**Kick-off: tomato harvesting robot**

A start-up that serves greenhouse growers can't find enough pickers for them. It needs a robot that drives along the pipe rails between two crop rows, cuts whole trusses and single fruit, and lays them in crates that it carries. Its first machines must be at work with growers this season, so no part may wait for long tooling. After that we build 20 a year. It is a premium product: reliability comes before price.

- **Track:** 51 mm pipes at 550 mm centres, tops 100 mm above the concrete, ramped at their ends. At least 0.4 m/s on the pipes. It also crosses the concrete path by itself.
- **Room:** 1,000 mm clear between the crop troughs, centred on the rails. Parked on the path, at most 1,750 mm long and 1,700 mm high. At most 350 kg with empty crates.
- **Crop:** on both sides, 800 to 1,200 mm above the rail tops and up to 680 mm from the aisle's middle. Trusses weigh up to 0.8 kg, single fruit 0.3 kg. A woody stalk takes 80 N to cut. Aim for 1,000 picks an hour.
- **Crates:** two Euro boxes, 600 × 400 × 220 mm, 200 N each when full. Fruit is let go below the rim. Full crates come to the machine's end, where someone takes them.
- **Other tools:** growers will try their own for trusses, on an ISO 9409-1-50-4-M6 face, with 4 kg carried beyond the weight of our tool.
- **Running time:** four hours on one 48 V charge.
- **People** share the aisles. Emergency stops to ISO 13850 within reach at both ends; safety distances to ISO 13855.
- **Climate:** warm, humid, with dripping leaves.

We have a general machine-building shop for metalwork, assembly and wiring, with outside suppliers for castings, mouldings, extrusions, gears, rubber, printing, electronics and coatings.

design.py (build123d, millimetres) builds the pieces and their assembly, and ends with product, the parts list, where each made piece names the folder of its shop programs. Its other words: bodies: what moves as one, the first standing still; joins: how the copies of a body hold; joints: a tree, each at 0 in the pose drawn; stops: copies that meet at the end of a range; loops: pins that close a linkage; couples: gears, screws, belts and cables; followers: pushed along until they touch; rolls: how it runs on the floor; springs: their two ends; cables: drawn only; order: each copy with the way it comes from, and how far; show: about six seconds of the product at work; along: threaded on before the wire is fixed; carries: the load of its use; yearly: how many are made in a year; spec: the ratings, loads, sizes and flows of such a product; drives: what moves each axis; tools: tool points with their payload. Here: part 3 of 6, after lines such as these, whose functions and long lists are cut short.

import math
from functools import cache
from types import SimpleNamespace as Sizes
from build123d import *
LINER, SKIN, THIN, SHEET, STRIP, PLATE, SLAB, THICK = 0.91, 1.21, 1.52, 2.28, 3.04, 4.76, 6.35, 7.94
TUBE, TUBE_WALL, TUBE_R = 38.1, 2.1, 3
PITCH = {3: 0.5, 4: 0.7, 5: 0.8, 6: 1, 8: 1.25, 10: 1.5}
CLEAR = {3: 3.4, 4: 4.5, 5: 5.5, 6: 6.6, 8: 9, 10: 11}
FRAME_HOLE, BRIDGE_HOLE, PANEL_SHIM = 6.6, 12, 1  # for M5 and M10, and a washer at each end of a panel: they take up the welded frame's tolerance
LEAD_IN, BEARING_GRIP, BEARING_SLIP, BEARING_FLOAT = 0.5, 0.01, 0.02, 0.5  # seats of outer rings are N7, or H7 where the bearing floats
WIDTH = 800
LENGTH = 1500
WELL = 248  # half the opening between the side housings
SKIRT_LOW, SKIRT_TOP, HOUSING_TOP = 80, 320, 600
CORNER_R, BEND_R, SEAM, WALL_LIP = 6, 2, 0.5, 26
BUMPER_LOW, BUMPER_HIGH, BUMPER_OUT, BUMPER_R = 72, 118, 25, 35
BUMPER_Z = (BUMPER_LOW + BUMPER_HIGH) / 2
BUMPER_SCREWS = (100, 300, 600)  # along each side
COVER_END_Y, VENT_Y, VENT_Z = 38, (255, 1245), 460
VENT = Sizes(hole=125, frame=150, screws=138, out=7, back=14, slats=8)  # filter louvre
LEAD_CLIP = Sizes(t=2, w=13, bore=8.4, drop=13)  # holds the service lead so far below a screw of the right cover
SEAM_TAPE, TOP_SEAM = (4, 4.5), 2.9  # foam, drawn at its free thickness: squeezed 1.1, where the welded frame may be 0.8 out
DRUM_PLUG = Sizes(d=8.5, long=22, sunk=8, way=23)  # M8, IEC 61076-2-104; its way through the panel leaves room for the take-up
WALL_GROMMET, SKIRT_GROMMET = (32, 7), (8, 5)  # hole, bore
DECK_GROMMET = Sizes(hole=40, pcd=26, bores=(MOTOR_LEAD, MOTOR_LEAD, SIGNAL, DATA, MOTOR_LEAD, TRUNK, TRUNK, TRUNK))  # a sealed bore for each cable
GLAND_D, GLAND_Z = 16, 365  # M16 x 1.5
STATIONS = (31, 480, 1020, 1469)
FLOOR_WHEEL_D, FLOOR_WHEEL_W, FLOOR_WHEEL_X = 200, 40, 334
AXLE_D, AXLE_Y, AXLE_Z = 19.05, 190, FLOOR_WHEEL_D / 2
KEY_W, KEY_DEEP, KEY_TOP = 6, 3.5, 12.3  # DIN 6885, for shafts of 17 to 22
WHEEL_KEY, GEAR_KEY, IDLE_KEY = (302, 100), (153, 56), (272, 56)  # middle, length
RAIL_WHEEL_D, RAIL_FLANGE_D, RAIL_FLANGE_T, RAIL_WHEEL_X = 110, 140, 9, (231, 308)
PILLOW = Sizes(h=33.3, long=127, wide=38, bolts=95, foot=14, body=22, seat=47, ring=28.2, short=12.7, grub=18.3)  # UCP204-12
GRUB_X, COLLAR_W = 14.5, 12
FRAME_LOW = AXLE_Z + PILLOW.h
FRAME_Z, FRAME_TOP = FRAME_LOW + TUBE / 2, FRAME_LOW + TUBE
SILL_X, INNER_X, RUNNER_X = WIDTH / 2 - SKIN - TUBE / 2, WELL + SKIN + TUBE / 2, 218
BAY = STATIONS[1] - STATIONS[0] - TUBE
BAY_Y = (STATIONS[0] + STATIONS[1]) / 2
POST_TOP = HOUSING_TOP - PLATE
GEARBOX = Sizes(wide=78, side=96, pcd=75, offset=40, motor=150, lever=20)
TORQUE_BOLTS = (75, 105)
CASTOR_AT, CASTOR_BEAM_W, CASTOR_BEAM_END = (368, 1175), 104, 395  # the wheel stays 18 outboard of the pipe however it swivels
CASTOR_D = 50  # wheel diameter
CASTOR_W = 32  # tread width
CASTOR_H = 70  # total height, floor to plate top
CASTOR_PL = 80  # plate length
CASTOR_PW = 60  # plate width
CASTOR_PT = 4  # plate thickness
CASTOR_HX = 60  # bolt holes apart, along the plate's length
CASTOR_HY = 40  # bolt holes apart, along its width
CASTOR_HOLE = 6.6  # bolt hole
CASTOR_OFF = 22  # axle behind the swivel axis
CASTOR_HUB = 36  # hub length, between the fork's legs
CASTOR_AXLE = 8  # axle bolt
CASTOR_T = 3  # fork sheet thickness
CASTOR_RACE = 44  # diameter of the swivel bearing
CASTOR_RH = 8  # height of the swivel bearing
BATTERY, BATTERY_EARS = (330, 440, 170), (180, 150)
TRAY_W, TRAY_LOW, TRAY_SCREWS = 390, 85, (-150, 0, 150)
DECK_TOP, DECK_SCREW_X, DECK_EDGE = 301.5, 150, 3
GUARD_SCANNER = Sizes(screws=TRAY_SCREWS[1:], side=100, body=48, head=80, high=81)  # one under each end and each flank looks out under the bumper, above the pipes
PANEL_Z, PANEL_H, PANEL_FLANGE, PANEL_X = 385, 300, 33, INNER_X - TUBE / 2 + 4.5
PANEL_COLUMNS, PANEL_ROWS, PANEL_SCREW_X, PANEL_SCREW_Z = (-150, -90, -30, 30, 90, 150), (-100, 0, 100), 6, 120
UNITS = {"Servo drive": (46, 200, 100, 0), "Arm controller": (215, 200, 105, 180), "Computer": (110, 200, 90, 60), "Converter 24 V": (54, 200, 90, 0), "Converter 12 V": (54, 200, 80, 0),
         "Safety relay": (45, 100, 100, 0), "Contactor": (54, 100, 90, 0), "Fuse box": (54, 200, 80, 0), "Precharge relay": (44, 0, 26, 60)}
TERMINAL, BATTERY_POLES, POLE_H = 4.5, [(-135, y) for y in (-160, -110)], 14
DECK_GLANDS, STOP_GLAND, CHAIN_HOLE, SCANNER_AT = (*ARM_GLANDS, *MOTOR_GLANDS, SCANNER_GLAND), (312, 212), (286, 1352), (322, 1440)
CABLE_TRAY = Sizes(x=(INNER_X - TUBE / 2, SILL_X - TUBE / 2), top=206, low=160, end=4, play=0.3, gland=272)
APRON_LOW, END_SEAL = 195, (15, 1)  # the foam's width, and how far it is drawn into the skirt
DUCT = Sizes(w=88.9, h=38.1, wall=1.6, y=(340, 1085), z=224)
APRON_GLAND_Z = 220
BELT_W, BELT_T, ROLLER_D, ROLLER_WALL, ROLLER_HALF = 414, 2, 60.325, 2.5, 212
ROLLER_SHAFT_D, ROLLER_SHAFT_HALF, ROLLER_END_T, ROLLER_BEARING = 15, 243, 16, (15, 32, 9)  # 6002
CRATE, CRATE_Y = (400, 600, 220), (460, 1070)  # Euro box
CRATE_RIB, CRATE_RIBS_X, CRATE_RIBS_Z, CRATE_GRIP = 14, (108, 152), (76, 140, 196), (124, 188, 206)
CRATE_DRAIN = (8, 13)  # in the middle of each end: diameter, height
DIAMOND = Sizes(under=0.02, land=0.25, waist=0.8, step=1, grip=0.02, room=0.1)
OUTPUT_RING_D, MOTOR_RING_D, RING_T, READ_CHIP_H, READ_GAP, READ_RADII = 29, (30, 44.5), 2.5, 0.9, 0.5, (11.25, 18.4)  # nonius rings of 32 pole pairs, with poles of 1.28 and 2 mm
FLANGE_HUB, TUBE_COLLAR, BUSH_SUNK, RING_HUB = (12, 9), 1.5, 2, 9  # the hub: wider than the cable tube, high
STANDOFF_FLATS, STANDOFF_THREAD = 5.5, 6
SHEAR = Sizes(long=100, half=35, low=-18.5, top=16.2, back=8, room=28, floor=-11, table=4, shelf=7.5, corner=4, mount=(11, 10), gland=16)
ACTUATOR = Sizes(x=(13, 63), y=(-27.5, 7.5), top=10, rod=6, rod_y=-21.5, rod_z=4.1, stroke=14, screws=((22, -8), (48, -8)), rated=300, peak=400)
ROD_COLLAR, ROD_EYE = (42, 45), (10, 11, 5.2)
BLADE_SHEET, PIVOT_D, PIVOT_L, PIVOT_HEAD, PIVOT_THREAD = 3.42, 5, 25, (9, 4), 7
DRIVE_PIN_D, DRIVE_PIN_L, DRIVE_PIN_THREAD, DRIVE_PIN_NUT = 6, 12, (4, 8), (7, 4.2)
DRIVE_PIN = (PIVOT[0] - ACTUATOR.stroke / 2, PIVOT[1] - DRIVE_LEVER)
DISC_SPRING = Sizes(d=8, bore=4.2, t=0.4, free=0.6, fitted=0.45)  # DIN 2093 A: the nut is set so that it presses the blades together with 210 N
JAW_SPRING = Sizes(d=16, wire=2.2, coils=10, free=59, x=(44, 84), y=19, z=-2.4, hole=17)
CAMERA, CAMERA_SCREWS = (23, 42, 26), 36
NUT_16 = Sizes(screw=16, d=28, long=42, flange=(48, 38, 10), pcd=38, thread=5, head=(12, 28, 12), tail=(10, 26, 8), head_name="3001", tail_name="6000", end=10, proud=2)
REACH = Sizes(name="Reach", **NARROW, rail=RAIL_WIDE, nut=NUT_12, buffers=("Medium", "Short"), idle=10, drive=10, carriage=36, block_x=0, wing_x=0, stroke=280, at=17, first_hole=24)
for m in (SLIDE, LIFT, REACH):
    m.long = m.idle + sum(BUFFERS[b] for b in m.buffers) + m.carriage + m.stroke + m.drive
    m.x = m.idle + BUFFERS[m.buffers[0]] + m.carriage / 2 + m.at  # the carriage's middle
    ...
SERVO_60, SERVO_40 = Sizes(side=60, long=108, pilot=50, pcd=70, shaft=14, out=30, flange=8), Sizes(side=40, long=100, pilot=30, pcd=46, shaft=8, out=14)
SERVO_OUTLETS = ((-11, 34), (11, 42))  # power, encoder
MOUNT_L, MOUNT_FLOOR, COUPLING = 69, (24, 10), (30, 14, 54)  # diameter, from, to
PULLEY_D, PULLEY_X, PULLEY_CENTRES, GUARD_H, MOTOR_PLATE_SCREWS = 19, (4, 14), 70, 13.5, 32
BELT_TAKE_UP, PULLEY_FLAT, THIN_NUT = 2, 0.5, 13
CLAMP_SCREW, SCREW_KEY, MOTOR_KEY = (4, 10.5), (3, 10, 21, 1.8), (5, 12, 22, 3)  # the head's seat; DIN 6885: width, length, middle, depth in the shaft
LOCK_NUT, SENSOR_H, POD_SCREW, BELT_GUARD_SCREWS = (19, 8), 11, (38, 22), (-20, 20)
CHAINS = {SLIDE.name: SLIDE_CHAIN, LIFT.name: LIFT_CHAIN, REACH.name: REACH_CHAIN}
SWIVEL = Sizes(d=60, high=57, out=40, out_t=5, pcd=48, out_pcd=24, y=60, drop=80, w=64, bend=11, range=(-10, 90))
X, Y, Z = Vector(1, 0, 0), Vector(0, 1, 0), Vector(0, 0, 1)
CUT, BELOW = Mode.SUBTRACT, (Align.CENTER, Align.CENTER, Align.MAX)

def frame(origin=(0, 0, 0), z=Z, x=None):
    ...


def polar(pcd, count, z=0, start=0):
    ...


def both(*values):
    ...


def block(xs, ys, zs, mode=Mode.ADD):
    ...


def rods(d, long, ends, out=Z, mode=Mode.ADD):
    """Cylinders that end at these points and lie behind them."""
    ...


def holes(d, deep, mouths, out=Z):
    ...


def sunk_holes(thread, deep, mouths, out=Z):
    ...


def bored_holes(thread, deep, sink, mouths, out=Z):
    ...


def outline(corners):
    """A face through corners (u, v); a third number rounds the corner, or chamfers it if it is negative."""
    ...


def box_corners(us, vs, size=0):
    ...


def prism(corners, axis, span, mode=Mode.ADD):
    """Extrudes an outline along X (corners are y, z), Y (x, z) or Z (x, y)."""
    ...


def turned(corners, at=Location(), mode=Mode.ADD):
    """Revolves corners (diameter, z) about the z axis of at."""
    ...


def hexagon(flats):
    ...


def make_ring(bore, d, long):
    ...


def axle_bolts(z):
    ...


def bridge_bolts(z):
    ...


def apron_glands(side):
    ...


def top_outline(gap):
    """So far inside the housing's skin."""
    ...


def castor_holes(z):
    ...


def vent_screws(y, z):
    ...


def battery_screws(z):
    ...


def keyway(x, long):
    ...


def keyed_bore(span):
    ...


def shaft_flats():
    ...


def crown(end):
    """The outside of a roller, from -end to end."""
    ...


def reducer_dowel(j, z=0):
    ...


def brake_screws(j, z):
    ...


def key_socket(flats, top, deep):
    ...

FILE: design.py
def make_diamond_pin(d, long):
    """The shank is pressed in, and its shoulder lies under the reducer's flange. The head bears on two lands across y, and leaves 0.07 each way along x."""
    head, land, shank = d - DIAMOND.under, DIAMOND.land * d, d + DIAMOND.step + DIAMOND.grip
    edge = math.sqrt(head ** 2 - land ** 2) / 2
    with BuildPart() as pin:
        turned([(0, 0), (shank, 0, -0.1 * d), (shank, long / 2), (head, long / 2), (head, long, -0.1 * d), (0, long)])
        for s in (-1, 1):
            prism([(s * land / 2, -edge), (s * land / 2, -d), (s * d, 0), (s * land / 2, d), (s * land / 2, edge), (s * DIAMOND.waist * d / 2, 0)], Z, (long / 2, long), CUT)
    return pin.part


def make_standoff(long):
    undercut = 1.5 * PITCH[3]
    with BuildPart() as post:
        turned([(0, 0), (1.18 * STANDOFF_FLATS, 0, -0.08 * STANDOFF_FLATS), (1.18 * STANDOFF_FLATS, long, -0.08 * STANDOFF_FLATS), (0, long)])
        prism([(v, u) for u, v in hexagon(STANDOFF_FLATS)], Z, (0, long), Mode.INTERSECT)
        holes(3, STANDOFF_THREAD, [(0, 0, long)])
        turned([(0, 0), (3 - 1.3 * PITCH[3], 0), (3 - 1.3 * PITCH[3], -undercut), (3, -undercut), (3, -STANDOFF_THREAD, -0.6 * PITCH[3]), (0, -STANDOFF_THREAD)])
    return post.part


def make_pivot_screw():
    head, high = PIVOT_HEAD
    with BuildPart() as screw:
        turned([(0, -PIVOT_L - PIVOT_THREAD), (4, -PIVOT_L - PIVOT_THREAD, -0.4), (4, -PIVOT_L), (PIVOT_D - 0.03, -PIVOT_L), (PIVOT_D - 0.03, 0), (head, 0), (head, high, -0.4), (0, high)])
        key_socket(3, high, 2.5)
    return screw.part


def make_drive_pin():
    d, long = DRIVE_PIN_THREAD
    with BuildPart() as pin:
        turned([(0, -long), (d, -long, -0.4), (d, 0), (DRIVE_PIN_D, 0), (DRIVE_PIN_D, DRIVE_PIN_L, -LEAD_IN), (0, DRIVE_PIN_L)])
        key_socket(3, DRIVE_PIN_L, 3)
    return pin.part


def make_disc_spring():
    """Drawn as sold; the nut squeezes it to its fitted height."""
    s = DISC_SPRING
    with BuildPart() as disc:
        turned([(s.d, 0), (s.d, s.t), (s.bore, s.free), (s.bore, s.free - s.t)])
    return disc.part


def make_jaw_spring():
    k = JAW_SPRING
    with BuildPart() as spring:
        turned(box_corners((k.d - 2 * k.wire, k.d), (0, k.x[1] - k.x[0])))
    return spring.part


def make_key(long):
    with BuildPart() as key:
        extrude(keyway(0, long), amount=KEY_W)
    return key.part


def make_bearing_ring(size, outer):
    bore, d, wide = size
    return make_ring(bore + 0.5 * (d - bore), d, wide) if outer else make_ring(bore, bore + 0.317 * (d - bore), wide)


# ---- Bought units of the arm
def reducer_case(j):
    g = j.gear
    with BuildPart() as case:
        turned([(g.shaft + 0.9, -g.deep), (g.body, -g.deep, -0.8), (g.body, 0), (g.od, 0), (g.od, g.flange), (g.body, g.flange), (g.body, g.out - 4, -0.8), (g.out_d + 0.9, g.out - 4), (g.out_d + 0.9, 2), (g.shaft + 0.9, 2)])
        holes(CLEAR[j.screw], g.flange, polar(g.pcd, j.count, g.flange, 180 / j.count))
        holes(j.dowel[0] + 0.02, g.flange, reducer_dowel(j, g.flange))
    return case.part


def reducer_output(j):
    g = j.gear
    with BuildPart() as disc:
        turned([(g.shaft + 0.9, 2.3), (g.out_d, 2.3), (g.out_d, g.out, -LEAD_IN), (g.shaft + 0.9, g.out)])
        holes(j.screw, 2.5 * j.screw, polar(g.out_pcd, j.out_count, g.out))
    return disc.part


def reducer_input(j):
    g = j.gear
    with BuildPart() as shaft:
        turned([(g.bore, g.in_z), (g.in_d, g.in_z, -0.3), (g.in_d, -g.deep - 0.4), (g.shaft, -g.deep - 0.4), (g.shaft, g.out - 1), (g.bore, g.out - 1)])
        holes(3, 1 - g.deep - g.in_z, polar(g.in_pcd, 4, g.in_z), -Z)
    return shaft.part


def stator_stack(j):
    m = j.motor
    with BuildPart() as stack:
        turned(box_corners((m.gap, m.od), (m.z - m.stack, m.z)))
    return stack.part


def stator_windings(j):
    m = j.motor
    tall = (m.long - m.stack) / 2
    with BuildPart() as windings:
        for z in (m.z, m.z - m.stack - tall):
            turned(box_corners((m.gap + 2.6, m.shoulder - 2), (z, z + tall), -1))
        with Locations((0, 0, m.z + tall), (0, 0, m.z - m.stack - tall)), PolarLocations((m.gap + m.shoulder) / 4, 12):
            Box(m.shoulder - m.gap, 1, tall, mode=CUT)  # between the coils
    return windings.part


def motor_rotor(j):
    with BuildPart() as rotor:
        turned(box_corners((j.motor.bore, j.motor.gap - 1.2), j.rotor))
    return rotor.part


def brake_body(j):
    (d, high), hub, z = j.brake, j.bearing[0] + 6, j.brake_z
    with BuildPart() as body:
        turned([(hub + 1, z), (d, z), (d, z - high, -0.5), (hub + 1, z - high), (hub + 1, z - 4.8), (d - 12, z - 4.8), (d - 12, z - 2.2), (hub + 1, z - 2.2)])
        holes(CLEAR[3], high, brake_screws(j, z))
        holes(6, 3, brake_screws(j, z - high), -Z)
    return body.part


def brake_disc(j):
    (d, high), bore, z = j.brake, j.bearing[0] + 0.05, j.brake_z
    with BuildPart() as disc:
        turned([(bore, z - 0.5), (bore + 6, z - 0.5), (bore + 6, z - 2.5), (d - 13, z - 2.5), (d - 13, z - 4.5), (bore + 6, z - 4.5), (bore + 6, z - high), (bore, z - high)])
        for s in (-1, 1):  # it slides on the shaft's flats
            block((s * (bore / 2 - j.flat), s * (bore / 2 + 0.5)), both(math.sqrt(j.flat * bore)), (z - high, z - 0.5))
    return disc.part


def motor_ring(j):
    bore, (inner, outer), front = j.bearing[0] + 0.03, MOTOR_RING_D, j.brake_z - j.brake[1] - 0.3
    hub, lip = j.bearing[0] + RING_HUB, j.shaft_end - 0.5
    with BuildPart() as ring:
        turned([(bore, front), (hub, front), (hub, lip + 1), (outer, lip + 1), (outer, j.rings), (inner, j.rings), (inner, lip), (bore, lip)])
        holes(3, hub / 2, [(-hub / 2, 0, j.ring_screw)], -X)
    return ring.part


def make_gland(d, stud, high):
    with BuildPart() as gland:
        prism(hexagon(d + 3), Z, (0, high / 3))
        turned([(0, -stud), (d, -stud), (d, 0), (d + 2, 0), (d + 2, high, d / 4), (0, high)])
        holes(0.64 * d, stud + high, [(0, 0, high)])
    return gland.part


def make_blanking_plug():
    with BuildPart() as plug:
        turned([(0, -8), (GLAND_D, -8), (GLAND_D, 0), (GLAND_D + 4, 0), (GLAND_D + 4, 3, 1), (0, 3)])
        key_socket(8, 3, 4)
    return plug.part


def make_guide_button():
    with BuildPart() as button:
        turned([(0, -12), (12, -12), (12, 0), (14, 0), (14, 1.5, -0.7), (9, 1.5), (9, 2.2), (0, 2.2)])
    return button.part


def make_actuator_case():
    a, y = ACTUATOR, ACTUATOR.rod_y
    with BuildPart() as case:
        prism(box_corners(a.x, a.y, 1), Z, (SHEAR.floor, a.top))
        holes(a.rod + 0.1, a.x[1] - ROD_COLLAR[0], [(a.x[1], y, a.rod_z)], X)
        holes(a.rod + 2.2, ROD_COLLAR[1] - ROD_COLLAR[0] + a.stroke, [(ROD_COLLAR[1] + a.stroke, y, a.rod_z)], X)
        holes(3, 6, [(*p, SHEAR.floor) for p in a.screws], -Z)
    return case.part


def make_actuator_rod():
    a, x, (long, wide, high) = ACTUATOR, DRIVE_PIN[0], ROD_EYE
    with BuildPart() as rod:
        turned([(0, ROD_COLLAR[0]), (a.rod + 2, ROD_COLLAR[0]), (a.rod + 2, ROD_COLLAR[1]), (a.rod, ROD_COLLAR[1]), (a.rod, x - 4), (0, x - 4)], frame((0, a.rod_y, a.rod_z), X))
        prism(box_corners([x + u for u in both(long / 2)], [a.rod_y + v for v in both(wide / 2)], 2), Z, [a.rod_z + z for z in both(high / 2)])
        prism(box_corners([x + u for u in both(DRIVE_PIN_D / 2 + 0.1)], [a.rod_y + v for v in both(DRIVE_PIN_D / 2 + 0.7)], DRIVE_PIN_D / 2), Z, [a.rod_z + z for z in both(a.rod)], CUT)
    return rod.part


def sensor_foot():
    prism(box_corners(both(CAMERA_SCREWS / 2 + 5), both(6), 3), Z, (0, 3))
    holes(CLEAR[3], 3, [(x, 0, 3) for x in both(CAMERA_SCREWS / 2)])


def make_camera():
    deep, wide, high = CAMERA
    with BuildPart() as camera:
        sensor_foot()
        prism(box_corners(both(wide / 2 - 3), (2, high), 5), X, both(deep / 2))
        holes(9, 1.5, [(deep / 2, y, high / 2 + 2) for y in both(9)], X)
    return camera.part


def make_scanner():
    with BuildPart() as scanner:
        sensor_foot()
        turned([(0, 2), (26, 2), (26, 40), (50, 40, -1), (50, 62), (46, 62), (42, 82, 3), (0, 82)])
        holes(7, 80, [(x, 0, 83) for x in both(CAMERA_SCREWS / 2)])
    return scanner.part


# ---- Bought units of the linear modules
def rail(m):
    r = m.rail
    with BuildPart() as part:
        block((m.idle + 0.3, m.long - m.drive - 0.3), both(r.w / 2), (0, r.h))
        for y in both(r.w / 2):  # ball tracks
            block((0, m.long), (y - 1, y + 1), (r.h - 5, r.h - 2.5), CUT)
        bored_holes(r.screw, r.h, r.sink, [(x, y, r.h) for x in m.rail_holes for y in r.rows])
    return part.part


def rail_block(r):
    long, wide, high = r.block
    with BuildPart() as part:
        prism(box_corners(both(wide / 2), (3.5, high), -0.5), X, both(long / 2))
        block(both(long / 2), both(r.w / 2 + 0.05), (0, r.h + 0.05), CUT)
        for s in (-1, 1):  # the balls
            block(both(long / 2), (s * (r.w / 2 - 0.95), s * (r.w / 2 + 0.05)), (r.h - 4.95, r.h - 2.55))
        holes(r.thread, r.deep, [(x, y, high) for x in both(r.holes[0] / 2) for y in both(r.holes[1] / 2)])
    return part.part


def ball_screw(m):
    n, face = m.nut, m.long + m.nut.proud
    head = [(n.head[0], face + LOCK_NUT[1] + 2), (n.end, face + LOCK_NUT[1] + 2), (n.end, m.long + 28, -0.5), (0, m.long + 28)] if m is not REACH else [(n.end, m.long + PULLEY_X[1], -0.5), (0, m.long + PULLEY_X[1])]
    with BuildPart() as screw:
        turned([(0, m.idle - n.tail[2]), (n.tail[0], m.idle - n.tail[2], -0.5), (n.tail[0], m.idle), (n.screw, m.idle), (n.screw, face - n.head[2]), (n.head[0], face - n.head[2])] + head)
        if m is REACH:
            block(both(n.end), (n.end / 2 - PULLEY_FLAT, n.end), [m.long + x for x in (PULLEY_X[0] + 1, PULLEY_X[1])], CUT)
        else:
            shaft_key(SCREW_KEY, n.end, Pos(0, 0, m.long), CUT)
    return screw.part


def shaft_key(key, d, at=Location(), mode=Mode.ADD):
    """A parallel key on the +x side of a shaft along z."""
    wide, long, middle, deep = key
    with BuildSketch(mode=Mode.PRIVATE) as slot:
        SlotOverall(long, wide)
    extrude(at * frame((d / 2 - deep, 0, middle), X, Z) * slot.sketch, amount=wide, mode=mode)


def make_screw_key():
    with BuildPart() as key:
        shaft_key(SCREW_KEY, NUT_16.end)
    return key.part

def ball_nut(n):
    d, flats, t = n.flange
    with BuildPart() as nut:
        turned([(n.screw + 0.1, -t), (d, -t), (d, 0), (n.d, 0), (n.d, n.long - t, -0.5), (n.screw + 0.1, n.long - t)])
        for s in (-1, 1):
            block(both(d), (s * flats / 2, s * d), (-t, 0), CUT)
        holes(CLEAR[n.thread], t, [(u * n.pcd / 2 * math.cos(math.pi / 6), v * n.pcd / 4, 0) for u in (-1, 1) for v in (-1, 1)])
    return nut.part


def make_coupling():
    d, a, b = COUPLING
    with BuildPart() as coupling:
        turned([(NUT_16.end, a), (d, a, -0.5), (d, a + 13), (d - 4, a + 13), (d - 4, b - 13), (d, b - 13), (d, b, -0.5), (SERVO_60.shaft, b), (SERVO_60.shaft, a + 20), (NUT_16.end, a + 20)])
        for z, span, bore, (wide, _, _, deep) in ((a + 6, (a, a + 13), NUT_16.end, SCREW_KEY), (b - 6, (b - 13, b), SERVO_60.shaft, MOTOR_KEY)):  # slit clamp hubs with keyways
            block(both(wide / 2), (0, deep - wide - bore / 2 - 0.2), (z - 8, z + 8), CUT)
            block(both(0.5), (0, d), span, CUT)
            holes(4, d, [(d / 2, CLAMP_SCREW[1], z)], X)
            holes(CLEAR[4], d / 2, [(d / 2, CLAMP_SCREW[1], z)], X)
            holes(7.5, d / 2 - CLAMP_SCREW[0], [(d / 2, CLAMP_SCREW[1], z)], X)
    return coupling.part


def servo_case(s):
    """The flange's face is z = 0; the shaft points to -z."""
    with BuildPart() as case:
        prism(box_corners(both(s.side / 2), both(s.side / 2), -s.side / 20), Z, (0, s.long))
        fillet(case.faces().sort_by(Axis.Z)[-1].edges(), 1.5)
        rods(s.pilot, 2.5, [(0, 0, 0)])
        holes(s.shaft + 0.1, 22.5, [(0, 0, 20)])
        holes(s.shaft + 6.2, 6.4, [(0, 0, 16.2)])
        if s is SERVO_60:
            holes(CLEAR[5], s.flange, polar(s.pcd, 4, s.flange, 45))
            holes(11, s.long - s.flange, polar(s.pcd, 4, s.long, 45))
            for y, z in SERVO_OUTLETS:
                block((-s.side / 2 - 14, -s.side / 2), (y - 8, y + 8), (z - 10, z + 14))
        else:
            holes(4, 8, polar(s.pcd, 4, 0, 45), -Z)
    return case.part


def servo_shaft(s):
    with BuildPart() as shaft:
        turned([(0, -s.out), (s.shaft, -s.out, -0.5), (s.shaft, 10), (s.shaft + 6, 10), (s.shaft + 6, 16), (s.shaft, 16), (s.shaft, 19.5), (0, 19.5)])
        if s is SERVO_60:  # it comes with its key
            shaft_key(MOTOR_KEY, s.shaft, frame(z=-Z, x=-Y))
        else:
            block(both(s.shaft), (PULLEY_FLAT - s.shaft / 2, -s.shaft), (-s.out, -PULLEY_X[0]), CUT)
    return shaft.part


def make_pulley():
    (a, b), d = PULLEY_X, PULLEY_D
    with BuildPart() as pulley:  # GT2; its 30 teeth aren't drawn
        turned([(8, a), (d + 3, a), (d + 3, a + 1), (d, a + 1), (d, b - 1), (d + 3, b - 1), (d + 3, b), (8, b)])
        holes(3, d / 2, [(d / 2, 0, (a + b) / 2)], X)
    return pulley.part


def make_band_loop(centres, d, t, span):
    with BuildPart() as belt:
        with BuildSketch(Plane.XY.offset(span[0])), Locations((centres / 2, 0)):
            SlotCenterToCenter(centres, d + 2 * t)
            SlotCenterToCenter(centres, d, mode=CUT)
        extrude(amount=span[1] - span[0])
    return belt.part


def make_limit_sensor():
    with BuildPart() as sensor:
        prism(box_corners(both(10), both(3.8), 1), Z, (0, SENSOR_H))
        sunk_holes(3, SENSOR_H, [(0, 0, SENSOR_H)])
    return sensor.part


def chain_ends(c):
    return [(c.runs[0] - c.screws[0], -c.r), (c.runs[1] - c.screws[1], c.r)]


def chain_screws(c, moving):
    y, z = chain_ends(c)[moving]
    return [(u, y + v, z) for u, v in c.holes]


@cache
def cable_chain(name):
    """Its loop is about the x axis, and both runs lead toward +y: the fixed one below, the moving one above."""
    c = CHAINS[name]

    def band(inset, half, mode):
        outer, inner = c.r - inset, c.r - c.t + inset
        prism([(c.runs[0], -outer), (c.runs[0], -inner), (-inner, -inner, inner - 0.01), (-inner, inner, inner - 0.01), (c.runs[1], inner), (c.runs[1], outer), (-outer, outer, outer - 0.01), (-outer, -outer, outer - 0.01)], X, both(half), mode)

    middle, count, window, inside = c.r - c.t / 2, round(math.pi * (c.r - c.t / 2) / c.link), c.link // 2 - 1, c.w - 2 * c.walls[1]
    links = [Pos(0, y, z) for run, (end, _), z in zip(c.runs, chain_ends(c), (-middle, middle)) for y in range(c.link // 2, run - 8, c.link) if abs(y - end) > 12]
    links += [Rot(180 * (k + 0.5) / count, 0, 0) * Pos(0, 0, middle) for k in range(count)]
    with BuildPart() as chain:
        band(0, c.w / 2, Mode.ADD)
        band(c.walls[0], inside / 2, CUT)
        with Locations(*links):  # open between the cross bars
            Box(inside, window, c.t + 4, mode=CUT)
        for moving, (y, z) in enumerate(chain_ends(c)):  # steel end brackets
            block(both(c.w / 2), [y + v for v in both(c.holes[1][1] + c.thread + 1)], (z, z - math.copysign(c.plate, z)))
            holes(c.thread, c.plate, chain_screws(c, moving), Z * (z / c.r))
    return chain.part


def chain_run(name, moving):
    c = CHAINS[name]
    with BuildPart() as run:
        add(cable_chain(name))
        split(bisect_by=Plane.XY.offset(c.t - c.r + 0.3 * moving), keep=Keep.TOP if moving else Keep.BOTTOM)
    return run.part


def rotary_case(high):
    s = SWIVEL
    with BuildPart() as case:
        turned([(0, 0), (s.d, 0, -1), (s.d, high, -2), (s.out + 0.2, high), (s.out + 0.2, high - 4.8), (s.out + 6.2, high - 4.8), (s.out + 6.2, high - 10.2), (0, high - 10.2)])
        holes(4, 9, polar(s.pcd, 4, 0, 45), -Z)
    return case.part


def rotary_output(high):
    s = SWIVEL
    with BuildPart() as out:
        turned([(0, high - 10), (s.out + 6, high - 10), (s.out + 6, high - 5), (s.out, high - 5), (s.out, high + s.out_t, -0.5), (0, high + s.out_t)])
        holes(4, 9, polar(s.out_pcd, 4, high + s.out_t, 45))
    return out.part


# ---- Bought units of the body
def make_pillow_block():
    p = PILLOW
    with BuildPart() as case:
        prism(box_corners(both(p.wide / 2), both(p.long / 2), 8), Z, (p.h - p.foot, p.h))
        prism([(-36, p.h - p.foot), (-31, -31, 29), (31, -31, 29), (36, p.h - p.foot)], X, both(p.body / 2))
        holes(p.seat, p.wide, [(p.wide / 2, 0, 0)], X)
        turned([(p.ring + 0.2, -8.5), (p.seat, -8.5), (p.seat, 8.5), (p.ring + 0.2, 8.5), (p.ring + 0.2, 3.1), (p.ring + 6.2, 3.1), (p.ring + 6.2, -3.1), (p.ring + 0.2, -3.1)], frame(z=X))
        holes(CLEAR[10], p.foot, [(0, y, p.h) for y in both(p.bolts / 2)])
    return case.part


def make_pillow_ring():
    p = PILLOW
    with BuildPart() as ring:
        turned([(AXLE_D + 0.02, -p.short), (p.ring, -p.short), (p.ring, -3), (p.ring + 6, -3), (p.ring + 6, 3), (p.ring, 3), (p.ring, p.grub), (AXLE_D + 0.02, p.grub)], frame(z=X))
        holes(5, p.ring / 2, [(GRUB_X, 0, -p.ring / 2)], -Z)
    return ring.part


def make_floor_wheel():
    a, b = (FLOOR_WHEEL_X + x for x in both(FLOOR_WHEEL_W / 2))
    start, end = RAIL_WHEEL_X[1], SILL_X - PILLOW.grub - 0.2
    with BuildPart() as wheel:
        turned([(0, start), (44, start), (44, FLOOR_WHEEL_X - 4), (160, FLOOR_WHEEL_X - 4), (160, a), (FLOOR_WHEEL_D, a, 5), (FLOOR_WHEEL_D, b, 5), (160, b), (160, FLOOR_WHEEL_X + 4), (44, FLOOR_WHEEL_X + 4), (44, b), (PILLOW.ring, b), (PILLOW.ring, end), (0, end)], frame(z=X))
        keyed_bore((start, end))
    return wheel.part


def make_shaft_collar():
    with BuildPart() as collar:
        turned(box_corners((AXLE_D + 0.05, 32), (0, COLLAR_W), -0.5))
        holes(5, 16, [(16, 0, COLLAR_W / 2)], X)
    return collar.part


def gearbox_screws(x):
    r = GEARBOX.pcd / 2
    return [(x, -r, 0), (x, r, 0), (x, 0, -r)]


def make_gearmotor_case():
    g = GEARBOX
    half, r = g.wide / 2, g.side / 2
    with BuildPart() as case:
        prism([(-r, -r, 14), (r, -r, 14), (r, g.offset + 30, 4), (-r, g.offset + 30, 14)], X, both(half))
        prism(box_corners(both(30), (g.offset - 30, g.offset + 30), -4), Y, (r, r + g.motor))
        block(both(5), (r + g.motor - 30, r + g.motor - 22), (g.offset + 30, g.offset + 30 + g.lever))  # the brake's hand release
        turned([(0, -half), (35.2, -half), (35.2, -12.2), (70.2, -12.2), (70.2, 12.2), (35.2, 12.2), (35.2, half), (0, half)], frame(z=X), CUT)
        for s in (-1, 1):
            holes(6, 12, gearbox_screws(s * half), X * s)
    return case.part


def make_gearmotor_output():
    half = GEARBOX.wide / 2
    with BuildPart() as out:
        turned([(0, -half), (35, -half), (35, -12), (70, -12), (70, 12), (35, 12), (35, half), (0, half)], frame(z=X))
        keyed_bore(both(half))
    return out.part


def make_castor_plate():
    with BuildPart() as plate:
        with Locations((0, 0, -CASTOR_PT / 2)):
            Box(CASTOR_PL, CASTOR_PW, CASTOR_PT)
        fillet(plate.edges().filter_by(Axis.Z), 2.5 * CASTOR_PT)
        with GridLocations(CASTOR_HX, CASTOR_HY, 2, 2):
            Hole(CASTOR_HOLE / 2)
        with Locations((0, 0, -CASTOR_PT)):  # upper ball race
            Cone(0.36 * CASTOR_RACE, 0.46 * CASTOR_RACE, 0.45 * CASTOR_RH, rotation=(180, 0, 0), align=(Align.CENTER, Align.CENTER, Align.MIN))
        floor = CASTOR_PT + CASTOR_RH + CASTOR_T
        with Locations((0, 0, -CASTOR_PT)):  # king pin, riveted under the fork
            Cylinder(CASTOR_AXLE / 2 + 1, floor + 0.2 - CASTOR_PT, align=BELOW)
        with Locations((0, 0, -floor - 0.2)):
            Cone(0.8 * CASTOR_AXLE + 1, 0.6 * CASTOR_AXLE, 0.3 * CASTOR_AXLE, rotation=(180, 0, 0), align=(Align.CENTER, Align.CENTER, Align.MIN))
        Cylinder(0.8 * CASTOR_AXLE, CASTOR_PT, mode=Mode.SUBTRACT)  # the pin's head lies sunk in the plate
    return plate.part


def make_castor_fork():
    top, axle = -CASTOR_PT - CASTOR_RH, CASTOR_D / 2 - CASTOR_H
    with BuildPart() as fork:
        with BuildSketch(Plane.YZ):  # bent sheet: a crown and two legs
            with Locations((0, top - CASTOR_H)):
                RectangleRounded(CASTOR_HUB + 2 * CASTOR_T, 2 * CASTOR_H, 2.5 * CASTOR_T)
                RectangleRounded(CASTOR_HUB, 2 * CASTOR_H - 2 * CASTOR_T, 1.5 * CASTOR_T, mode=Mode.SUBTRACT)
        extrude(amount=2 * CASTOR_D, both=True)
        with BuildSketch(Plane.XZ):  # outline from the side
            with Locations((-CASTOR_OFF, axle)):
                Circle(1.3 * CASTOR_AXLE)
            with Locations((0, top - CASTOR_RH / 2)):
                Rectangle(CASTOR_RACE, CASTOR_RH)
            make_hull()
        extrude(amount=CASTOR_D, both=True, mode=Mode.INTERSECT)
        with Locations((0, 0, top)):  # lower ball race
            Cone(CASTOR_RACE / 2, 0.46 * CASTOR_RACE, 0.5 * CASTOR_RH, align=(Align.CENTER, Align.CENTER, Align.MIN))
        with Locations((0, 0, top)):
            Cylinder(CASTOR_AXLE / 2 + 1.1, 3 * CASTOR_RH, mode=Mode.SUBTRACT)
        with Locations(Location((-CASTOR_OFF, 0, axle), (90, 0, 0))):
            Cylinder(CASTOR_AXLE / 2, CASTOR_HUB + 2 * CASTOR_T + 1.6 * CASTOR_AXLE)
        for side in (-1, 1):  # bolt head and nut
            with BuildSketch(Plane((-CASTOR_OFF, side * (CASTOR_HUB / 2 + CASTOR_T), axle), (1, 0, 0), (0, side, 0))):
                RegularPolygon(0.8 * CASTOR_AXLE, 6, major_radius=False)
            extrude(amount=0.65 * CASTOR_AXLE)
    return fork.part


def make_castor_wheel():
    with BuildPart() as wheel:
        with Locations(Location((-CASTOR_OFF, 0, CASTOR_D / 2 - CASTOR_H), (90, 0, 0))):
            Cylinder(CASTOR_D / 2, CASTOR_W)
        fillet(wheel.edges().filter_by(GeomType.CIRCLE), 0.16 * CASTOR_W)
        for side in (-1, 1):
            with Locations(Location((-CASTOR_OFF, side * CASTOR_W / 2, CASTOR_D / 2 - CASTOR_H), (90, 0, 0))):
                Cylinder(0.38 * CASTOR_D, 0.06 * CASTOR_W, mode=Mode.SUBTRACT)  # the rim lies in from the tread
                Cylinder(0.33 * CASTOR_D, 0.6 * CASTOR_W, mode=Mode.SUBTRACT)
        with Locations(Location((-CASTOR_OFF, 0, CASTOR_D / 2 - CASTOR_H), (90, 0, 0))):
            Cylinder(0.9 * CASTOR_AXLE + 2, CASTOR_HUB - 0.4)
            Cylinder(CASTOR_AXLE / 2 + 0.1, 2 * CASTOR_HUB, mode=Mode.SUBTRACT)
    return wheel.part


def make_battery():
    w, long, high = BATTERY
    with BuildPart() as pack:
        prism(box_corners(both(w / 2), both(long / 2), 8), Z, (0, high))
        for y in both(BATTERY_EARS[1]):
            prism(box_corners(both(BATTERY_EARS[0] + 10), (y - 20, y + 20), 4), Z, (0, 3))
        rods(20, POLE_H, [(*p, high + POLE_H) for p in BATTERY_POLES])
        holes(CLEAR[5], 3, battery_screws(3))
    return pack.part


def unit_screws(name):
    _, rows, _, columns = UNITS[name]
    return [(s * columns / 2, s * rows / 2, 3) for s in (-1, 1)]


def panel_unit(name):
    wide, rows, deep, _ = UNITS[name]
    with BuildPart() as unit:
        prism(box_corners(both(wide / 2), both(rows / 2 + 6), 3), Z, (0, 3))
        prism(box_corners(both(wide / 2), both(rows / 2 - 10), 2), Z, (3, deep))
        block(both(wide / 2 - 5), both(rows / 2 - TERMINAL), (30, deep - 2))  # the keyed plugs at both ends are one block
        with Locations((0, 0, deep)), GridLocations(0, 8, 1, 6):  # cooling slots
            Box(wide - 14, 3, 2, mode=CUT)
        holes(CLEAR[4], 3, unit_screws(name))
    return unit.part


def make_precharge_relay():
    """So flat that the contactors' cables pass in front of it."""
    wide, _, deep, columns = UNITS["Precharge relay"]
    with BuildPart() as unit:
        prism(box_corners(both(columns / 2 + 6), both(8), 3), Z, (0, 3))
        prism(box_corners(both(wide / 2), both(30), 2), Z, (0, deep))
        holes(CLEAR[4], 3, unit_screws("Precharge relay"))
    return unit.part


def panel_device(head):
    """A 22 mm device: its collar bears on z = 0, and its contacts lie behind."""
    with BuildPart() as device:
        turned([(0, -42), (21, -42), (21, -14), (22, -14), (22, 0), (29.5, 0)] + head)
    return device.part


def make_grommet(hole, bore, sheet):
    with BuildPart() as grommet:
        turned([(bore, -sheet - 1.5, -0.5), (hole + 2, -sheet - 1.5), (hole + 2, -sheet), (hole, -sheet), (hole, 0), (hole + 5, 0), (hole + 5, 2, -1), (bore, 2, -0.5)])
    return grommet.part


def make_lead_clip():
    """Its origin is the screw's place on the cover; the lead runs along x."""
    c, r = LEAD_CLIP, LEAD_CLIP.bore / 2 + LEAD_CLIP.t
    with BuildPart() as clip:
        prism([(8, 0), (8, c.t), (r - c.drop, c.t), (r - c.drop, 2 * r, r - 0.1), (-r - c.drop, 2 * r, r - 0.1), (-r - c.drop, 0, r - 0.1)], X, both(c.w / 2))
        holes(c.bore, c.w, [(c.w / 2, -c.drop, r)], X)
        holes(CLEAR[5], c.t, [(0, 0, c.t)])
    return clip.part


def make_wall_grommet():
    """Its thin membrane stretches over the drum motor's plug, and follows it through the whole take-up."""
    hole, bore = WALL_GROMMET
    with BuildPart() as grommet:
        add(make_grommet(hole, hole - 3, SKIN))
        turned(box_corners((bore, hole), (0, 0.6)))
        turned(box_corners((bore, bore + 4), (-SKIN, 2)))
    return grommet.part


def make_drum_plug():
    p = DRUM_PLUG
    with BuildPart() as plug:
        turned([(0, -p.sunk), (8, -p.sunk, -LEAD_IN), (8, 0), (p.d, 0), (p.d, p.long, -1), (0, p.long)])
    return plug.part


def deck_grommet_bores(z):
    return polar(DECK_GROMMET.pcd, len(DECK_GROMMET.bores), z)


def make_deck_grommet():
    hole = DECK_GROMMET.hole
    with BuildPart() as grommet:
        turned([(0, -PLATE - 1.5), (hole + 2, -PLATE - 1.5), (hole + 2, -PLATE), (hole, -PLATE), (hole, 0), (hole + 5, 0), (hole + 5, 2, -1), (0, 2)])
        for bore, at in zip(DECK_GROMMET.bores, deck_grommet_bores(2)):
            holes(bore, PLATE + 3.5, [at])
    return grommet.part


def make_filter_louvre():
    v, inside = VENT, VENT.hole / 2 - 3
    pitch = 2 * inside / v.slats
    with BuildPart() as louvre:
        prism(box_corners(both(v.frame / 2), [VENT_Z + u for u in both(v.frame / 2)], 5), Z, (0, v.out))
        prism(box_corners(both(v.hole / 2 - 0.3), [VENT_Z + u for u in both(v.hole / 2 - 0.3)], 3), Z, (-v.back, 0))  # the filter mat in its cage is drawn solid
        for k in range(v.slats):  # the slats shed water downward
            low = VENT_Z - inside + k * pitch
            prism([(low, v.out), (low + pitch / 2, v.out), (low + pitch - 1, 0), (low + pitch / 2 - 1, 0)], X, both(inside), CUT)
        holes(4, v.out - 1, vent_screws(0, 0), -Z)
    return louvre.part


def make_seam_tape():
    with BuildPart() as tape:
        prism(top_outline(0), Z, both(SEAM_TAPE[1] / 2))
        prism(top_outline(SEAM_TAPE[0]), Z, both(SEAM_TAPE[1] / 2), CUT)
    return tape.part


def make_end_seal():
    """Along the tray's end and up the apron's, between the end posts and the skirt. The skirt squeezes it from 15 to 10.7; it is drawn nearly that thin"""
    (wide, into), x, z, outer = END_SEAL, CABLE_TRAY.x[0], CABLE_TRAY.top, WIDTH / 2 - SKIN
    half = (STATIONS[0] - TUBE / 2 - SKIN + into) / 2
    with BuildPart() as seal:
        prism([(x, -half), (outer, -half, half - 0.1), (outer, half, half - 0.1), (x, half)], Z, (z, z + wide))
        block((x, x + wide), both(half), (z, SKIRT_TOP))
    return seal.part


def guard_scanner_screws(z):
    return [(x, STATIONS[0], z) for x in GUARD_SCANNER.screws]


def make_guard_scanner():
    g, front = GUARD_SCANNER, STATIONS[0] - TUBE / 2
    x = sum(g.screws) / 2
    with BuildPart() as scanner:
        prism(box_corners((g.screws[0] - 10, g.screws[1] + 10), (front, front + TUBE), 4), Z, (-3, 0))
        prism(box_corners([x + u for u in both(g.side / 2)], (front, front + g.side), 8), Z, (-g.body, 0))
        turned([(0, -g.body), (g.head, -g.body), (g.head - 14, -g.high, 3), (0, -g.high)], Pos(x, front + g.side / 2, 0))
        holes(CLEAR[5], 3, guard_scanner_screws(0))
    return scanner.part


def bumper_screws(x):
    return [(x, y, BUMPER_Z) for y in BUMPER_SCREWS]


def make_safety_edge():
    half, out, end = WIDTH / 2, WIDTH / 2 + BUMPER_OUT, (LENGTH - 4) / 2
    with BuildPart() as edge:
        prism([(-out, end), (-out, -BUMPER_OUT, BUMPER_R), (out, -BUMPER_OUT, BUMPER_R), (out, end), (half, end), (half, 0, CORNER_R + SKIN), (-half, 0, CORNER_R + SKIN), (-half, end)], Z, (BUMPER_LOW, BUMPER_HIGH))
        fillet(edge.edges().filter_by(lambda e: abs(e.center().Z - BUMPER_Z) > 1 and (abs(e.center().X) > half + 14 or e.center().Y < -14)), 5)
        for s in (-1, 1):
            holes(5, 10, bumper_screws(s * half), -X * s)
        holes(SKIRT_GROMMET[0] + 4, 2, [(0, 0, BUMPER_Z)], Y)  # its lead leaves here
    return edge.part


def make_drum_stator():
    with BuildPart() as stator:
        half = [(0, ROLLER_SHAFT_HALF), (ROLLER_SHAFT_D - 0.02, ROLLER_SHAFT_HALF, -LEAD_IN), (ROLLER_SHAFT_D - 0.02, ROLLER_HALF - 12.2), (50, ROLLER_HALF - 12.2)]
        turned([(d, -z, *rest) for d, z, *rest in half] + half[::-1])
        shaft_flats()
        holes(8, DRUM_PLUG.sunk + 2, [(0, 0, ROLLER_SHAFT_HALF)])  # its socket
    return stator.part


def make_drum_shell():
    with BuildPart() as shell:
        half = [(54, ROLLER_HALF - 12), (ROLLER_SHAFT_D + 0.1, ROLLER_HALF - 12), (ROLLER_SHAFT_D + 0.1, ROLLER_HALF)]
        turned(half + crown(ROLLER_HALF)[::-1] + [(d, -z) for d, z in half[::-1]])
    return shell.part


def make_crate():
    w, long, high = CRATE
    x, y, (grip, grip_low, grip_high) = w / 2 - CRATE_RIB, long / 2 - CRATE_RIB, CRATE_GRIP
    with BuildPart() as crate:
        prism(box_corners(both(w / 2), both(long / 2), 8), Z, (6, high))
        prism(box_corners(both(x - 4), both(y - 4), 6), Z, (0, 6))  # stacking foot
        prism(box_corners(both(x - 2.5), both(y - 2.5), 6), Z, (9, high), CUT)
        rows = list(zip([12] + [z + 1.5 for z in CRATE_RIBS_Z], [z - 1.5 for z in CRATE_RIBS_Z] + [high - 4]))
        cells = [(a + 1.5, b - 1.5) for a, b in zip(CRATE_RIBS_X, CRATE_RIBS_X[1:] + (x + 1.5,))]
        field = CRATE_RIBS_X[0] - 1.5
        ends = [((s * a, s * b), z) for s in (-1, 1) for a, b in cells for z in rows] + [(both(field), (12, grip_low - 6))] + [((s * (grip / 2 + 4), s * field), (grip_low - 3, high - 4)) for s in (-1, 1)]
        sides = [((a + 1.5, a + 2 * y / 6 - 1.5), z) for a in (-y + k * y / 3 for k in range(6)) for z in rows]
        grips = [((a, a + grip / 3 - 3), (grip_low, grip_high)) for a in (1.5 - grip / 2 + k * grip / 3 for k in range(3))]
        for fields, plane, face, deep in ((ends, Plane.XZ, long / 2, CRATE_RIB), (sides, Plane.YZ, w / 2, CRATE_RIB), (grips, Plane.XZ, long / 2, CRATE_RIB + 3)):  # fields between the ribs, hand holds
            for start in (face - deep, -face):
                extrude([plane.offset(start) * outline(box_corners(sorted(u), z)) for u, z in fields], amount=deep, dir=plane.z_dir, mode=CUT)
        holes(CRATE_DRAIN[0], long, [(0, long / 2, CRATE_DRAIN[1])], Y)
    return crate.part


# ---- Where every copy stands, on which body, and in which order it goes in
places, bodies, joins, joints, couples, drives, stops, loops, followers, springs, tools = {}, {"frame": []}, [], [], [], [], [], [], [], [], []


def spot(at, *point):
    return (at * Location(Vector(*point))).position


def way(at, direction):
    return (at * Location(direction)).position - at.position


def listed(vector):
    return [round(v, 4) + 0 for v in vector]


def copy_of(piece, at, body):
    places.setdefault(piece, []).append(at)
    bodies.setdefault(body, []).append(name := f"{piece}-{len(places[piece])}")
    return name


def join(a, b, how):
    joins.append([a, b, how])


def joint(name, kind, on, moves, at, axis, span=None, **more):
    joints.append({"name": name, "type": kind, "on": on, "moves": moves, "at": listed(at), "axis": listed(axis), **({"range": list(span)} if span else {}), **more})


def drive(name, by, rated, peak, speed, brake=True):
    drives.append({"joint": name, "by": list(by), "rated": rated, "peak": peak, "speed": speed, "brake": brake})


class Bench:
    """Steps of assembly. Places and directions are given in the frame at."""

    def __init__(self, name="", at=Location(), body="frame"):
        self.name, self.at, self.body, self.steps = name, at, body, []

    def aside(self, name, at=Location(), body=None):
        return Bench(f"{self.name} {name}".strip(), self.at * at, body or self.body)

    def step(self, names, come=None, travel=0, then=None, **more):
        """Parts come from come, over travel; then is the rest of their way, from further out."""
        if then is not None:
            more["path"] = [listed(way(self.at, move)) for move in (come * travel, then)]
        elif come is not None:
            more.update({"from": listed(way(self.at, come)), "travel": travel})
        self.steps.append({"put": list(names), **more})
        return names

    def put(self, piece, at=Location(), come=None, travel=0, body=None, **more):
        return self.step([copy_of(piece, self.at * at, body or self.body)], come, travel, **more)[0]

    def unit(self, parts, at=Location(), come=None, travel=0):
        """The parts (piece, body) of one bought unit."""
        return self.step([copy_of(piece, self.at * at * (own[0] if own else Location()), body or self.body) for piece, body, *own in parts], come, travel)

    def many(self, piece, points, out, travel, body=None, then=None):
        return self.step([copy_of(piece, self.at * frame(p, out), body or self.body) for p in points], out, travel, then)

    def screws(self, kind, d, long, points, out=Z, body=None):
        return self.many(f"{kind} screw M{d}x{long}", points, out, long + 5, body)

    def take(self, other, come, travel):
        self.steps.append({"group": other.name, "steps": other.steps})
        self.step(["@" + other.name], come, travel)

    def bearing(self, name, at, come, inner, outer=None):
        return self.unit([(f"Bearing {name} inner ring", inner), (f"Bearing {name} outer ring", outer)], at, come, 40)


SIDES = ((-1, "left"), (1, "right"))
REAR = Pos(0, LENGTH, 0) * Rot(0, 0, 180)
line = Bench()


def flipped(side, axis=Y):
    """The right side as drawn, the left one turned over."""
    return Location() if side > 0 else Location((0, 0, 0), axis, 180)


def weld_sleeves(weld, piece, mouths, out=Z):
    for k, at in enumerate(places[piece], 1):
        for sleeve in weld.many("Bolt sleeve", [spot(at, *p) for p in mouths], out, 40):
            join(sleeve, f"{piece}-{k}", "weld")


def build_frame():
    weld = line.aside("frame")
    cross = [weld.put("Cross tube", Pos(0, STATIONS[0], FRAME_Z))]
    sills = {-1: weld.put("Sill", Pos(-SILL_X, 0, FRAME_Z), -X, 60)}
    cross += [weld.put("Cross tube", Pos(0, y, FRAME_Z), Z, 60) for y in STATIONS[1:]]
    sills[1] = weld.put("Sill", Pos(SILL_X, 0, FRAME_Z), X, 60)
    for tube in cross:
        for sill in sills.values():
            join(tube, sill, "weld")
    for end, ends in ((Location(), cross[:2]), (REAR, cross[2:])):
        runners = [weld.put("Runner", end * Pos(x, 0, FRAME_Z), Z, 60) for x in both(RUNNER_X)]
        for runner in runners:
            for tube in ends:
                join(runner, tube, "weld")
    for piece in ("Sill", "Runner"):
        weld_sleeves(weld, piece, axle_bolts(TUBE / 2))
    for (s, _), runner in zip(SIDES, runners[::-1]):
        beam = weld.put("Castor beam", Pos(s * CASTOR_AT[0], CASTOR_AT[1], CASTOR_H) * flipped(s, Z), -Z, 60)
        join(beam, runner, "weld")
        join(beam, sills[s], "weld")
    inner, outer, trays = {}, {}, {}
    for s, _ in SIDES:
        inner[s] = [weld.put("Inner post", Pos(s * INNER_X, y, 0) * flipped(s, Z), Z, 60) for y in STATIONS]
        outer[s] = [weld.put("Outer post", Pos(s * SILL_X, y, 0) * flipped(s, Z), Z, 60) for y in STATIONS]
        trays[s] = weld.put("Side tray", Pos(0, LENGTH / 2, 0) * flipped(s, Z), Z, 450)
        for a, b in [*zip(inner[s], cross), *((p, sills[s]) for p in outer[s]), *((trays[s], p) for p in [*inner[s], *outer[s], sills[s]])]:
            join(a, b, "weld")
    ladder, x = weld.aside("bearers"), CABLE_TRAY.x[0] - LINER / 2
    aprons = {-1: ladder.put("Left apron", frame((-x, 0, 0), X, Y))}
    ducts = [ladder.put("Cable duct", Pos(0, y, DUCT.z), X, 20) for y in DUCT.y]
    aprons[1] = ladder.put("Right apron", frame((x, 0, 0), X, Y), X, 20)
    bearers = [ladder.put("Bearer", Pos(0, y, DECK_TOP - THIN - TUBE / 2), X, 520) for y in STATIONS]
    weld.take(ladder, Z, 420)
    for s, _ in SIDES:  # the thin sheets are stitched, and seam sealer fills between the stitches and under the walls' edges; it isn't drawn
        for a, b in [*zip(bearers, inner[s]), *((aprons[s], p) for p in [*inner[s], *ducts, trays[s]])]:
            join(a, b, "weld")
    for s, _ in SIDES:
        rail_ = weld.put("Top rail", Pos(s * INNER_X, 0, POST_TOP - TUBE / 2), Z, 60)
        top = weld.put("Top plate", Pos(0, 0, POST_TOP + PLATE / 2) * flipped(s), Z, 40)
        for a, b in [*((rail_, p) for p in inner[s][:2]), *((top, p) for p in inner[s] + outer[s])]:
            join(a, b, "weld")
    weld_sleeves(weld, "Top rail", bridge_bolts(-TUBE / 2), -Z)
    line.steps += weld.steps


def fit_pillow(bench, x, body, come, travel):
    """A pillow block on the bench's axle, its grub screw inboard."""
    grub = -math.copysign(1, x)
    bench.unit([("Pillow block", "frame"), ("Pillow block ring", body)], Pos(x, 0, 0) * flipped(grub, Z), come, travel)
    bench.screws("Set", 5, 5, [(x + grub * GRUB_X, 0, -AXLE_D / 2 - 5)], -Z, body)


def bolt_pillows(xs, y):
    for x in xs:  # the nuts come from outside onto a sill, and from the middle onto a runner
        at = [(x, y + v) for v in both(PILLOW.bolts / 2)]
        line.screws("Cap", 10, 65, [(*p, FRAME_LOW - PILLOW.foot) for p in at], -Z)
        line.many("Locking nut M10", [(*p, FRAME_TOP) for p in at], Z, 45, then=X * math.copysign(150, x * (abs(x) - WELL)))


def build_running_gear():
    wheels = []
    for s, side in SIDES:
        body, turn, face = f"{side} wheel", flipped(s), RUNNER_X - TUBE / 2
        axle = line.aside(f"{side} axle", Pos(0, AXLE_Y, AXLE_Z), body)
        axle.put("Drive axle", turn)
        axle.put("Long key", turn * Pos(WHEEL_KEY[0], 0, 0), Z * s, 20)
        axle.put("Driven rail wheel", turn * frame(z=X, x=Z), X * s, 180)
        wheels.append([body, axle.put("Floor wheel", turn, X * s, 110)])
        fit_pillow(axle, s * SILL_X, body, X * s, 60)
        fit_pillow(axle, s * RUNNER_X, body, -X * s, 130)
        axle.put("Short key", turn * Pos(GEAR_KEY[0], 0, 0), Z * s, 20)
        gear = axle.aside("gearmotor", body="frame")
        motor = gear.unit([("Wheel gearmotor", "frame"), ("Wheel gearmotor output", body, turn)], Pos(s * (face - SLAB - GEARBOX.wide / 2), 0, 0))
        gear.put("Torque plate", frame((face - SLAB if s > 0 else -face, 0, 0), X, Y), X * s, 20)
        gear.screws("Cap", 6, 16, gearbox_screws(s * face), X * s)
        axle.take(gear, -X * s, 110)
        line.take(axle, -Z, 130)
        bolt_pillows((s * RUNNER_X, s * SILL_X), AXLE_Y)
        line.screws("Cap", 5, 16, [(s * (face - SLAB), y, FRAME_Z) for y in TORQUE_BOLTS], -X * s)
        joint(body, "hinge", "frame", body, (s * FLOOR_WHEEL_X, AXLE_Y, AXLE_Z), X)
        drive(body, motor, 24, 70, 520)  # 0.5 m/s on the rails; on the floor the controller keeps to the same pace
    idle = line.aside("idle axle", Pos(0, LENGTH - AXLE_Y, AXLE_Z), "idle axle")
    idle.put("Idle axle")
    for s, _ in SIDES:
        fit_pillow(idle, s * RUNNER_X, "idle axle", X * s, 140)
        idle.put("Short key", Pos(s * IDLE_KEY[0], 0, 0), Z, 20)
        idle.put("Rail wheel", frame(z=X * s, x=Z), X * s, 110)
        idle.put("Shaft collar", frame((s * RAIL_WHEEL_X[1], 0, 0), X * s, Z), X * s, 30)
        idle.screws("Set", 5, 6, [(s * (RAIL_WHEEL_X[1] + COLLAR_W / 2), 0, AXLE_D / 2 + 6)])
    line.take(idle, -Z, 130)
    for x in both(RUNNER_X):
        bolt_pillows((x,), LENGTH - AXLE_Y)
    joint("idle axle", "hinge", "frame", "idle axle", (0, LENGTH - AXLE_Y, AXLE_Z), X)
    for s, side in SIDES:
        at, fork, roll = Pos(s * CASTOR_AT[0], CASTOR_AT[1], CASTOR_H) * Rot(0, 0, 90), f"{side} castor", f"{side} castor wheel"
        wheels.append([roll, line.unit([("Castor plate", "frame"), ("Castor fork", fork), ("Castor wheel", roll)], at, -Z, 60)[2]])
        for p in castor_holes(-CASTOR_PT):
            line.step([copy_of("Hex screw M6x10", frame(at.position + p, -Z, X), "frame")], -Z, 11, X * math.copysign(60, p[0]))
        joint(fork, "hinge", "frame", fork, at.position, Z)
        joint(roll, "hinge", fork, roll, spot(at, -CASTOR_OFF, 0, CASTOR_D / 2 - CASTOR_H), X)
    return wheels


# Panel (side, bay), unit, and its middle on the panel
PANEL_UNITS = {(1, 0): [("Arm controller", -60, 0), ("Computer", 120, 0)],
               (-1, 0): [("Converter 24 V", 150, 0), ("Converter 12 V", 90, 0), ("Safety relay", 30, 50), ("Contactor", -30, -50), ("Contactor", -90, -50), ("Precharge relay", -60, 100), ("Fuse box", -150, 0)],
               **{(s, 1): [("Servo drive", s * u, 0) for u in PANEL_COLUMNS[:4]] + [("Converter 24 V", -PANEL_COLUMNS[4], 0)] * (s < 0) for s in (-1, 1)}}


def clinch(bench, d, points, sheet):
    for nut in bench.many(f"Clinch nut M{d}", points, -Z, 10):
        join(nut, sheet, "press")


def build_electrics():
    for s, _ in SIDES:  # every lead from under the deck comes in by a gland
        t = CABLE_TRAY
        for mouths, out in (([Vector(s * t.x[0], y, APRON_GLAND_Z) for y in apron_glands(s)], -X * s), ([Vector(s * t.gland, LENGTH / 2, t.top)], -Z)):
            line.many("Cable gland", [p + out * LINER for p in mouths], out, 20)
            line.many("Gland nut", mouths, -out, 20)
    pack = line.aside("battery", Pos(0, LENGTH / 2, 0))
    clinch(pack, 5, battery_screws(TRAY_LOW), pack.put("Battery tray"))
    pack.put("Battery", Pos(0, 0, TRAY_LOW + SHEET), Z, 80)
    pack.screws("Cap", 5, 8, battery_screws(TRAY_LOW + SHEET + 3))
    line.take(pack, -Z, 220)
    line.screws("Button", 5, 12, [(x, y, FRAME_LOW - SHEET) for x in TRAY_SCREWS for y in STATIONS[1:3]], -Z)
    for (s, bay), units in PANEL_UNITS.items():
        panel = line.aside("panel", frame((s * PANEL_X, (BAY_Y, LENGTH - BAY_Y)[bay], PANEL_Z), X * s, Y * s))
        ears = [(u + x, v + y) for name, u, v in units for x, y, _ in unit_screws(name)]
        sheet = panel.aside(f"{'left' if s < 0 else 'right'} {('front', 'rear')[bay]}")
        clinch(sheet, 4, [(*p, 0) for p in ears], sheet.put("Panel"))
        panel.take(sheet, Z, 170)
        for end in (-1, 1):
            seats = [Vector(end * BAY / 2, v, INNER_X + PANEL_SCREW_X - PANEL_X) for v in both(PANEL_SCREW_Z)]
            panel.step([copy_of("Washer M5", panel.at * frame(p, -X * end), "frame") for p in seats], Z, 40)
            panel.screws("Button", 5, 12, [p - X * end * (PANEL_SHIM + SHEET) for p in seats], -X * end)
        for name, u, v in units:
            panel.put(name, Pos(u, v, SHEET), Z, 170)
        panel.screws("Cap", 4, 8, [(*p, SHEET + 3) for p in ears])
        line.steps += panel.steps
    flanks = [Pos(s * SILL_X, LENGTH / 2, 0) * Rot(0, 0, 90 * s) * Pos(-sum(GUARD_SCANNER.screws) / 2, -STATIONS[0], 0) for s, _ in SIDES]
    for end in (Location(), REAR, *flanks):
        line.put("Safety scanner", end * Pos(0, 0, FRAME_LOW), -Z, 40)
        line.screws("Button", 5, 12, [spot(end, *p) for p in guard_scanner_screws(FRAME_LOW - 3)], -Z)
    for k, (s, _) in enumerate(SIDES, 1):
        join(line.put("Deck grommet", Pos(s * CHAIN_HOLE[0], CHAIN_HOLE[1], HOUSING_TOP) * flipped(s, Z), Z, 20), f"Top plate-{k}", "snap")
        if s < 0:
            line.many("Cable gland", [(-STOP_GLAND[0], STOP_GLAND[1], POST_TOP)], -Z, 12, then=-X * 120)
        else:
            line.many("Blanking plug", [(*STOP_GLAND, HOUSING_TOP)], Z, 20)
        line.many("Cable gland", [(s * x, y, POST_TOP) for x, y in DECK_GLANDS], -Z, 12, then=X * 100 * s)
